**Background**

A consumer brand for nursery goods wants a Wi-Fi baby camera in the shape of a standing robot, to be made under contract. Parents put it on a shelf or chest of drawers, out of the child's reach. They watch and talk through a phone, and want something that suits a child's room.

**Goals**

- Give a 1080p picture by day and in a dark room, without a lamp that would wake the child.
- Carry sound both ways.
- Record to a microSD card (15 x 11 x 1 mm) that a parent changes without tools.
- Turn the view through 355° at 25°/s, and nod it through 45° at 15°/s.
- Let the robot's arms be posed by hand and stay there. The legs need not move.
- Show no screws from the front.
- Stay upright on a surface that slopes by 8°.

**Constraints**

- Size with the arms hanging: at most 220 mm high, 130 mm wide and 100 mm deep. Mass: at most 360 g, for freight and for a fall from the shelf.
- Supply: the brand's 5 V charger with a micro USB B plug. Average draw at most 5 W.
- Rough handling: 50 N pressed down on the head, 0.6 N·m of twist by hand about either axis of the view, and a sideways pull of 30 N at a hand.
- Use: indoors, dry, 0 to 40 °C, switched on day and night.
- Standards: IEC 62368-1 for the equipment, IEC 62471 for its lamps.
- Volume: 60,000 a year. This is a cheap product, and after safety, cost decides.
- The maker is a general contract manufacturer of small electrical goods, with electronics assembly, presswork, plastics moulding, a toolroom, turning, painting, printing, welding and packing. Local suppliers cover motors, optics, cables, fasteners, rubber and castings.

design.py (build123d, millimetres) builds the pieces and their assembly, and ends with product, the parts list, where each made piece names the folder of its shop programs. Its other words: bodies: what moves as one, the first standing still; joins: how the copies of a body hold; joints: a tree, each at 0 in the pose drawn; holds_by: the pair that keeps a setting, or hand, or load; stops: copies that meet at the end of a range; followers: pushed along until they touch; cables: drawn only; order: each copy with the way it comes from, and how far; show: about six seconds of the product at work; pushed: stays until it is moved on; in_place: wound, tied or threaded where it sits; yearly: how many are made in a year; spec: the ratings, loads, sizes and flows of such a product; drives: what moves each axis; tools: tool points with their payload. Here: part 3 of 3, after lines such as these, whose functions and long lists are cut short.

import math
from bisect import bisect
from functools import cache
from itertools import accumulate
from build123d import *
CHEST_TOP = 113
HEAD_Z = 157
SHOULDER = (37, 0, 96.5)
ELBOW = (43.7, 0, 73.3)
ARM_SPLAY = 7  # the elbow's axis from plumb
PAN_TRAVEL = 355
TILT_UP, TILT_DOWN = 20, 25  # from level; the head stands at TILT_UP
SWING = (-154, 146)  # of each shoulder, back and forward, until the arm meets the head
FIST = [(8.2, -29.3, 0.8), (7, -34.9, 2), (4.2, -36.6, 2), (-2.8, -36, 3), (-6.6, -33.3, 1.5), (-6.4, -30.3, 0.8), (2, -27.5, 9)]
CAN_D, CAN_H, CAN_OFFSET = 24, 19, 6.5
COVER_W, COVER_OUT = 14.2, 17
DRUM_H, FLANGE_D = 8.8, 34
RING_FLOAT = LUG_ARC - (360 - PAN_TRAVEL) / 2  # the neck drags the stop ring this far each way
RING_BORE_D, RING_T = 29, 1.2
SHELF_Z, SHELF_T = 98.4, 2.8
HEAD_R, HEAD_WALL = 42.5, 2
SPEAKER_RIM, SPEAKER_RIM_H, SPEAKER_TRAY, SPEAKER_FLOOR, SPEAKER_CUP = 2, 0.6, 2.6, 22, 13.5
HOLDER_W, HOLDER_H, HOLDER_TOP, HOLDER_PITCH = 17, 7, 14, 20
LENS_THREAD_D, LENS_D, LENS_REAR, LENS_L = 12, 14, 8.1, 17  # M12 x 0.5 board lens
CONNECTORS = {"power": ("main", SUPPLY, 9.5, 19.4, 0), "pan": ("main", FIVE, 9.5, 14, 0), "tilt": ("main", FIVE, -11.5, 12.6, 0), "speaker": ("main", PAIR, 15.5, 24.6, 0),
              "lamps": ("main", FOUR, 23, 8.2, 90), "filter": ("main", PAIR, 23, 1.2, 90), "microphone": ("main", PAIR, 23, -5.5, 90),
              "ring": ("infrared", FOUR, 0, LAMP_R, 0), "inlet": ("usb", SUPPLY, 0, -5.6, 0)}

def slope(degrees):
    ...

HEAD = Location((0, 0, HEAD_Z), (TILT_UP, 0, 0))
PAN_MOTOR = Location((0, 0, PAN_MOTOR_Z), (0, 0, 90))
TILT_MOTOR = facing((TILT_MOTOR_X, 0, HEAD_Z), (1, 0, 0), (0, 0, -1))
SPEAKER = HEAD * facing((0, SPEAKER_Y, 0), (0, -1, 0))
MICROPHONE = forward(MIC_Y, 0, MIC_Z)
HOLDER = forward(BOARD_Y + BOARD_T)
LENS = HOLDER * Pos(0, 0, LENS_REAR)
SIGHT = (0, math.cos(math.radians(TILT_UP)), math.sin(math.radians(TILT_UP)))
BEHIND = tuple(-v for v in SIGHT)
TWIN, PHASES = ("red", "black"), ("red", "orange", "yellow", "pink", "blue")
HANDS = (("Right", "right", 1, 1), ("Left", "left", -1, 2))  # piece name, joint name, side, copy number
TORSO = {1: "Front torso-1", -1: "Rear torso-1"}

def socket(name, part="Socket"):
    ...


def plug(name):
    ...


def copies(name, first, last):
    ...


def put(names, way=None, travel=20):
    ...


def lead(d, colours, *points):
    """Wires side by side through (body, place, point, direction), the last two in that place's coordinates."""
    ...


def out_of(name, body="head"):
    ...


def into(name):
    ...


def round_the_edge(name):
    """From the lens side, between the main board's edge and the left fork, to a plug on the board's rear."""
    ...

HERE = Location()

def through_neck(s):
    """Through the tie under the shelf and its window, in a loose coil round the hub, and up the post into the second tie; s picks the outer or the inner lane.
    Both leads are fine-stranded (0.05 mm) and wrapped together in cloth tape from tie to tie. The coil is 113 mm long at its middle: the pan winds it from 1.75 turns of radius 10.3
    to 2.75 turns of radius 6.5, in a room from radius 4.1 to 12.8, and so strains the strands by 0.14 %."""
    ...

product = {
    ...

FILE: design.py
    "joins": [
        ["Diamond-1", "Front torso-1", "glue"], ["Visor-1", "Front head shell-1", "glue"], ["Rear head shell-1", "Front head shell-1", "snap"],
        ["Speaker basket-1", "Rear head shell-1", "glue"], ["Microphone boot-1", "Front head shell-1", "press"], ["Light baffle-1", "Infrared board-1", "press"],
        ["Processor-1", "Main board-1", "solder"], ["Heat spreader-1", "Processor-1", "glue"], ["Antenna-1", "Main board-1", "solder"], ["USB socket-1", "USB board-1", "solder"],
        *[[socket(name), {"main": "Main", "infrared": "Infrared", "usb": "USB"}[entry[0]] + " board-1", "solder"] for name, entry in CONNECTORS.items()],
        *[[plug(name), socket(name), "press"] for name in CONNECTORS],  # each plug holds by its contacts and a friction latch, and pulls out by hand
        ["Cable tie-1", "Neck post-1", "tie"], ["Cable tie-2", "Motor shelf-1", "tie"],
        *[[name, "Rear head shell-1", "press"] for name in copies("Head screw plug", 1, 2)],
        *[join for Hand, _, _, k in HANDS for join in (
            [f"{Hand} leg outer-1", f"{Hand} leg inner-1", "glue"], [f"Ankle trim-{k}", f"{Hand} leg outer-1", "glue"], [f"Sole pad-{k}", f"{Hand} leg outer-1", "glue"],
            [f"Sole pad-{k}", f"{Hand} leg inner-1", "glue"], [f"Foot weight-{k}", f"{Hand} leg inner-1", "glue"], [f"Forearm trim-{k}", f"{Hand} forearm front-1", "glue"],
            [f"Arm screw plug-{k}", f"{Hand} upper arm rear-1", "press"], [f"Arm screw plug-{2 + k}", f"{Hand} forearm rear-1", "press"])],
    ],
    "joints": [
        {"name": "pan", "type": "hinge", "on": "body", "moves": "neck", "at": [0, 0, CHEST_TOP - DRUM_H / 2], "axis": [0, 0, 1], "range": [-PAN_TRAVEL / 2, PAN_TRAVEL / 2]},
        {"name": "stop ring", "type": "hinge", "on": "body", "moves": "stop ring", "at": [0, 0, SHELF_Z + SHELF_T + RING_T / 2], "axis": [0, 0, 1], "range": [-RING_FLOAT, RING_FLOAT]},
        {"name": "tilt", "type": "hinge", "on": "neck", "moves": "head", "at": [0, 0, HEAD_Z], "axis": [1, 0, 0], "range": [-TILT_UP - TILT_DOWN, 0]},
        *[{"name": f"{hand} shoulder", "type": "hinge", "on": "body", "moves": f"{hand} upper arm", "at": [s * SHOULDER[0], 0, SHOULDER[2]], "axis": [1, 0, 0],
           "range": list(SWING), "holds_by": [f"Shoulder O-ring-{k}", TORSO[-s]]} for _, hand, s, k in HANDS],
        *[{"name": f"{hand} elbow", "type": "hinge", "on": f"{hand} upper arm", "moves": f"{hand} forearm", "at": [s * ELBOW[0], 0, ELBOW[2]], "axis": [-s * slope(ARM_SPLAY), 0, 1],
           "holds_by": [f"Elbow O-ring-{k}", f"{Hand} forearm rear-1"]} for Hand, hand, s, k in HANDS],
    ],
    "followers": [{"joint": "stop ring", "between": ["Stop ring-1", "Neck post-1"], "pushed": True}],
    "stops": [
        *[{"joint": "pan", "at": s * PAN_TRAVEL / 2, "between": ["Stop ring-1", "Motor shelf-1"]} for s in (1, -1)],
        *[{"joint": "stop ring", "at": s * RING_FLOAT, "between": ["Stop ring-1", "Motor shelf-1"]} for s in (1, -1)],
        {"joint": "tilt", "at": 0, "between": ["Rear head shell-1", "Tilt bracket-1"]},
        {"joint": "tilt", "at": -TILT_UP - TILT_DOWN, "between": ["Front head shell-1", "Neck post-1"]},
    ],
    "drives": [
        {"joint": "pan", "by": ["Stepper case-1", "Stepper shaft-1"], "rated": 0.025, "peak": 0.049, "speed": 25, "brake": False},
        {"joint": "tilt", "by": ["Stepper case-2", "Stepper shaft-2"], "rated": 0.025, "peak": 0.049, "speed": 15, "brake": False},
    ],
    "tools": [{"on": "Lens barrel-1", "at": list((LENS * Pos(0, 0, LENS_L)).position), "payload_kg": 0}],
    # Rails: 5 V from the micro USB socket (1.8 A) through a resettable fuse on the USB board (holds 1.1 A, opens by 1.95 A), and by the power lead (26 AWG, 2 A plugs) to J1 of the main board.
    #   The camera takes 0.65 A at night, 0.93 A while both motors run, and 1.3 A in the peaks of loud speech, which are too short to warm the fuse.
    #   Step-down converters give 3.3 V 0.5 A (processor, flash, card, Wi-Fi, filter), 1.8 V 0.1 A (memory) and 1.2 V 0.4 A (cores); two linear regulators give 2.8 V (sensor; microphone and audio).
    # Pan and tilt motors: 5 V, 0.14 A each with two phases on; four channels each of the ULN2803, by their five-wire leads (300 and 100 mm) to J2 and J3. No encoder or brake: they home on their stops.
    # Speaker: PAM8302 amplifier, lead (110 mm, so that the rear shell can be held 60 mm off) to J4. Infrared LEDs (5 V, 0.13 A, switched by Q1) and light sensor: four-wire lead to J5.
    # Filter coil: DRV8837 bridge, lead to J6. Microphone: filtered bias and the processor's audio input, twisted lead to J7, away from the antenna. There is no stop button: the motors stall harmlessly.
    "cables": [
        *lead(1, TWIN, out_of("inlet", "body"), ("body", HERE, (-4, 7, 67.5), (-0.7, 1, 0)), ("body", HERE, (-11, 8, 74), (-0.4, -0.3, 1)),  # slack, to lift the back off
             ("body", HERE, (-17, -3, 77), (-0.3, -1, 0.2)), ("body", HERE, (-13, -7, 84), (0.6, 0.5, 1)), *through_neck(-1),
             ("neck", HERE, (-1, -14.5, HEAD_Z + 10), (0, -0.1, 1)), ("head", HEAD, (-3, -12, 28), (-0.2, 0.6, 1)), ("head", HEAD, (-7, -3, 28), (-0.4, 0.6, -0.8)), into("power")),  # slack for the tilt
        *lead(0.6, PHASES, ("body", PAN_MOTOR, (0, -CAN_OFFSET - COVER_OUT, -9.5), (0, -1, 0)), ("body", HERE, (27.2, 4.6, 85.4), (0, 1, 0)), ("body", HERE, (22, 10, 85.4), (-1, 0.4, 0)),
             ("body", HERE, (6.5, 14.2, 85.4), (-1, 0, 0)), ("body", HERE, (-7, 8, 85.4), (-0.6, -1, 0)), ("body", HERE, (-9.2, 1.5, 87), (-0.1, -1, 0.8)), *through_neck(1),
             ("neck", HERE, (0.5, -12, HEAD_Z + 7), (-0.1, 0, 1)), ("head", HEAD, (-6, -8.5, 16), (-1, -0.4, 0.2)), ("head", HEAD, (-20, -6, 15), (-0.1, 1, -0.1)), into("pan")),  # slack for the tilt
        *lead(0.6, PHASES, ("neck", TILT_MOTOR, (0, -CAN_OFFSET - COVER_OUT, -9.5), (0, -1, 0)), ("neck", HERE, (16, -28.5, HEAD_Z + 5.5), (0, 0, 1)),
             ("neck", HERE, (20, -17, HEAD_Z + 17), (0.3, 1, 0.6)), ("head", HEAD, (23, 1, 22), (-0.1, 0.6, 0.5)), ("head", HEAD, (15, 4, 31), (-1, -0.3, 0.5)),  # slack, to plug it in
             ("head", HEAD, (4, -3, 34), (-0.3, -1, -0.1)), ("head", HEAD, (7, -8, 28), (0.6, 0.3, -1)), ("head", HEAD, (11.5, 3.2, 19), (0.1, 0.2, -1)), into("tilt")),
        *lead(0.6, TWIN, ("head", SPEAKER, (0, (SPEAKER_CUP + SPEAKER_FLOOR) / 4, -SPEAKER_TRAY - 1.3), (0, 0, -1)), ("head", HEAD, (-6, -28.5, 10), (-1, 0.2, 0)),
             ("head", HEAD, (-17, -26, 0), (-0.3, 0.2, -1)), ("head", HEAD, (-20, -20, -14), (-0.2, 1, -0.3)), ("head", HEAD, (-24, -12, -8), (-0.1, 0.1, 1)),  # slack, to plug it in
             ("head", HEAD, (-25, -17, 8), (0, -0.2, 1)), ("head", HEAD, (-20, -13, 22), (0.4, 1, 0.5)), into("speaker")),
        *lead(0.6, (*TWIN, "white", "green"), out_of("ring"), ("head", HEAD, (-3.5, 20.2, 13.8), (-1, 0, 0)), ("head", HEAD, (-14, 22.5, 13), (-1, 0.1, -0.2)),
             ("head", HEAD, (-23.5, 21.5, 9), (-1, -0.4, -0.2)), *round_the_edge("lamps")),
        *lead(0.5, TWIN, ("head", HOLDER, (HOLDER_W / 2 + 3.5, 2.5, HOLDER_H - 0.5), (0, 0, 1)), ("head", HEAD, (-15.5, 24.5, 2.2), (-1, 0, 0)),
             ("head", HEAD, (-24, 21.5, 1.4), (-1, -0.6, 0)), *round_the_edge("filter")),
        *lead(0.5, TWIN, ("head", MICROPHONE, (0, 0, -2.4), (0, 0, -1)), ("head", HEAD, (-4.5, 21.5, -27), (-1, 0, 0)), ("head", HEAD, (-12, 22.5, -25), (-1, 0, 0.6)),
             ("head", HEAD, (-23.5, 22, -18.5), (-1, 0, 0.8)), ("head", HEAD, (-27.3, 21, -9.5), (-0.1, -0.5, 1)), *round_the_edge("microphone")),
    ],
    # The power and pan leads go plug first through the shelf's window and the post, and are tied at their marks, the upper ones 55 mm from the plugs; the neck is then turned over the shelf to wind the coil, and pushed onto the shaft.
    # The front torso lies in a nest that also carries head, arms and legs until the rear torso is screwed on.
    "order": [
        {"group": "camera", "steps": [
            put("Main board-1"), put(["Processor-1", *[socket(name) for name, entry in CONNECTORS.items() if entry[0] == "main"]], BEHIND),
            put("Antenna-1", SIGHT), put("Heat spreader-1", BEHIND), put(["Lens holder-1", "Filter glass-1"], SIGHT), put(copies("Board screw", 5, 6), BEHIND),
            put(["Lens barrel-1", "Lens glass-1"], SIGHT), put(plug("filter"), BEHIND)]},  # the lens is screwed in to focus and locked with a dab of varnish
        {"group": "lamp ring", "steps": [put("Infrared board-1"), put(socket("ring"), BEHIND), put("Light baffle-1", SIGHT), put(plug("ring"), BEHIND)]},
        {"group": "face", "steps": [
            put("Front head shell-1"), put("Visor-1", SIGHT, 60), put(["Microphone-1", "Microphone boot-1"], BEHIND, 40), put("@lamp ring", BEHIND, 50),
            put(copies("Short screw", 3, 4), BEHIND, 45), put("@camera", BEHIND, 50), put(copies("Board screw", 1, 4), BEHIND, 30),
            put([plug(name) for name in ("lamps", "microphone", "tilt")], BEHIND)]},  # the tilt motor's lead is long enough to be plugged in before the face goes on
        {"group": "back of the head", "steps": [put("Rear head shell-1"), put(["Speaker basket-1", "Speaker cone-1"], SIGHT, 45)]},
        {"group": "pan drive", "steps": [put("Motor shelf-1"), put(["Stepper case-1", "Stepper cover-1", "Stepper shaft-1"], (0, 0, -1)), put(copies("Motor screw", 1, 2), (0, 0, -1), 30),
                                         put("Stop ring-1", (0, 0, 1)), {"put": ["Cable tie-2"], "in_place": "tied"}]},
        {"group": "tilt drive", "steps": [put("Tilt bracket-1"), put(["Stepper case-2", "Stepper cover-2", "Stepper shaft-2"], (1, 0, 0), 25), put(copies("Motor screw", 3, 4), (1, 0, 0))]},
        {"group": "head and neck", "steps": [
            put("Neck post-1"), {"put": ["Cable tie-1"], "in_place": "tied"}, put("@pan drive", (0, 0, -1)),
            put("@tilt drive", (1, 0, 0), 25), put("Idle pivot-1", (-1, 0, 0), 25), put([*copies("Neck screw", 1, 2), "Strut screw-1"], (-1, 0, 0), 45),
            put("@face", SIGHT, 45), put([plug(name) for name in ("power", "pan", "speaker")], BEHIND, 6),
            {"put": ["@back of the head"], "path": [[3 * v for v in BEHIND], [0, -45, 0]]}, put(copies("Long screw", 5, 6), BEHIND, 45),
            put(copies("Head screw plug", 1, 2), BEHIND)]},
        *[{"group": f"{hand} arm", "steps": [
            put(f"{Hand} upper arm front-1"), put(f"Shoulder peg-{k}", (0, -1, 0)), put(f"{Hand} upper arm rear-1", (0, -1, 0)), put(f"Shell screw-{k}", (0, -1, 0)),
            put(f"Shoulder O-ring-{k}", (-s, 0, 0)), put(f"Elbow O-ring-{k}", (s * slope(ARM_SPLAY), 0, -1)),
            put(f"{Hand} forearm front-1", (0, 1, 0), 25), put(f"{Hand} fist-1", (0, -1, 0)), put(f"{Hand} forearm rear-1", (0, -1, 0)),
            put(f"Shell screw-{2 + k}", (0, -1, 0)), put([f"Arm screw plug-{k}", f"Arm screw plug-{2 + k}"], (0, -1, 0)), put(f"Forearm trim-{k}", (s, 0, 0))]} for Hand, hand, s, k in HANDS],
        *[{"group": f"{hand} leg", "steps": [
            put(f"{Hand} leg inner-1"), put(f"Foot weight-{k}", (s, 0, 0)), put(f"{Hand} leg outer-1", (s, 0, 0)), put(f"Ankle trim-{k}", (s, 0, 0)), put(f"Sole pad-{k}", (0, 0, -1))]}
          for Hand, hand, s, k in HANDS],
        {"group": "inlet", "steps": [put("USB board-1"), put("USB socket-1", (0, -1, 0)), put(socket("inlet"), (0, 1, 0))]},
        {"group": "back", "steps": [put("Rear torso-1"), put("@inlet", (0, 1, 0), 25), put(copies("Short screw", 1, 2), (0, 1, 0), 25), put(plug("inlet"), (0, 1, 0))]},
        put("Front torso-1"), put("Diamond-1", (0, 1, 0)), put("@head and neck", (0, -1, 0), 45),
        *[put(f"@{hand} {limb}", (0, -1, 0), 40) for limb in ("leg", "arm") for _, hand, _, _ in HANDS],
        put("@back", (0, -1, 0), 45), put(copies("Long screw", 1, 4), (0, -1, 0), 40),
    ],
    "show": [
        {"move": {"tilt": -TILT_UP, "pan": 170}, "seconds": 1.5},
        {"light": True, "move": {"tilt": -TILT_UP - TILT_DOWN, "pan": 130}, "seconds": 0.8},
        {"move": {"tilt": -10, "pan": -170}, "seconds": 2},
        {"move": {"right shoulder": 110, "left shoulder": -50, "right elbow": 60, "left elbow": -60}, "seconds": 0.9},
        {"move": {"tilt": 0, "pan": 0, "right shoulder": 0, "left shoulder": 0, "right elbow": 0, "left elbow": 0}, "seconds": 1.3},
    ],
    "spec": {"size": [116, None, 200], "grams": 306, "volts": 5, "watts": 5,
             "loads": [{"joint": "pan", "newton_metres": 0.6}, {"joint": "tilt", "newton_metres": 0.6},  # a hand that forces the head against its stops, or leans on it
                       {"on": "Front head shell-1", "newtons": 50, "way": [0, 0, -1], "at": [0, 0, HEAD_Z + HEAD_R]},
                       {"on": "Right fist-1", "newtons": 30, "way": [1, 0, 0], "at": [ELBOW[0], 0, ELBOW[2] + FIST[1][1]]}]},  # an arm pulled sideways with ten times the figure's weight
}
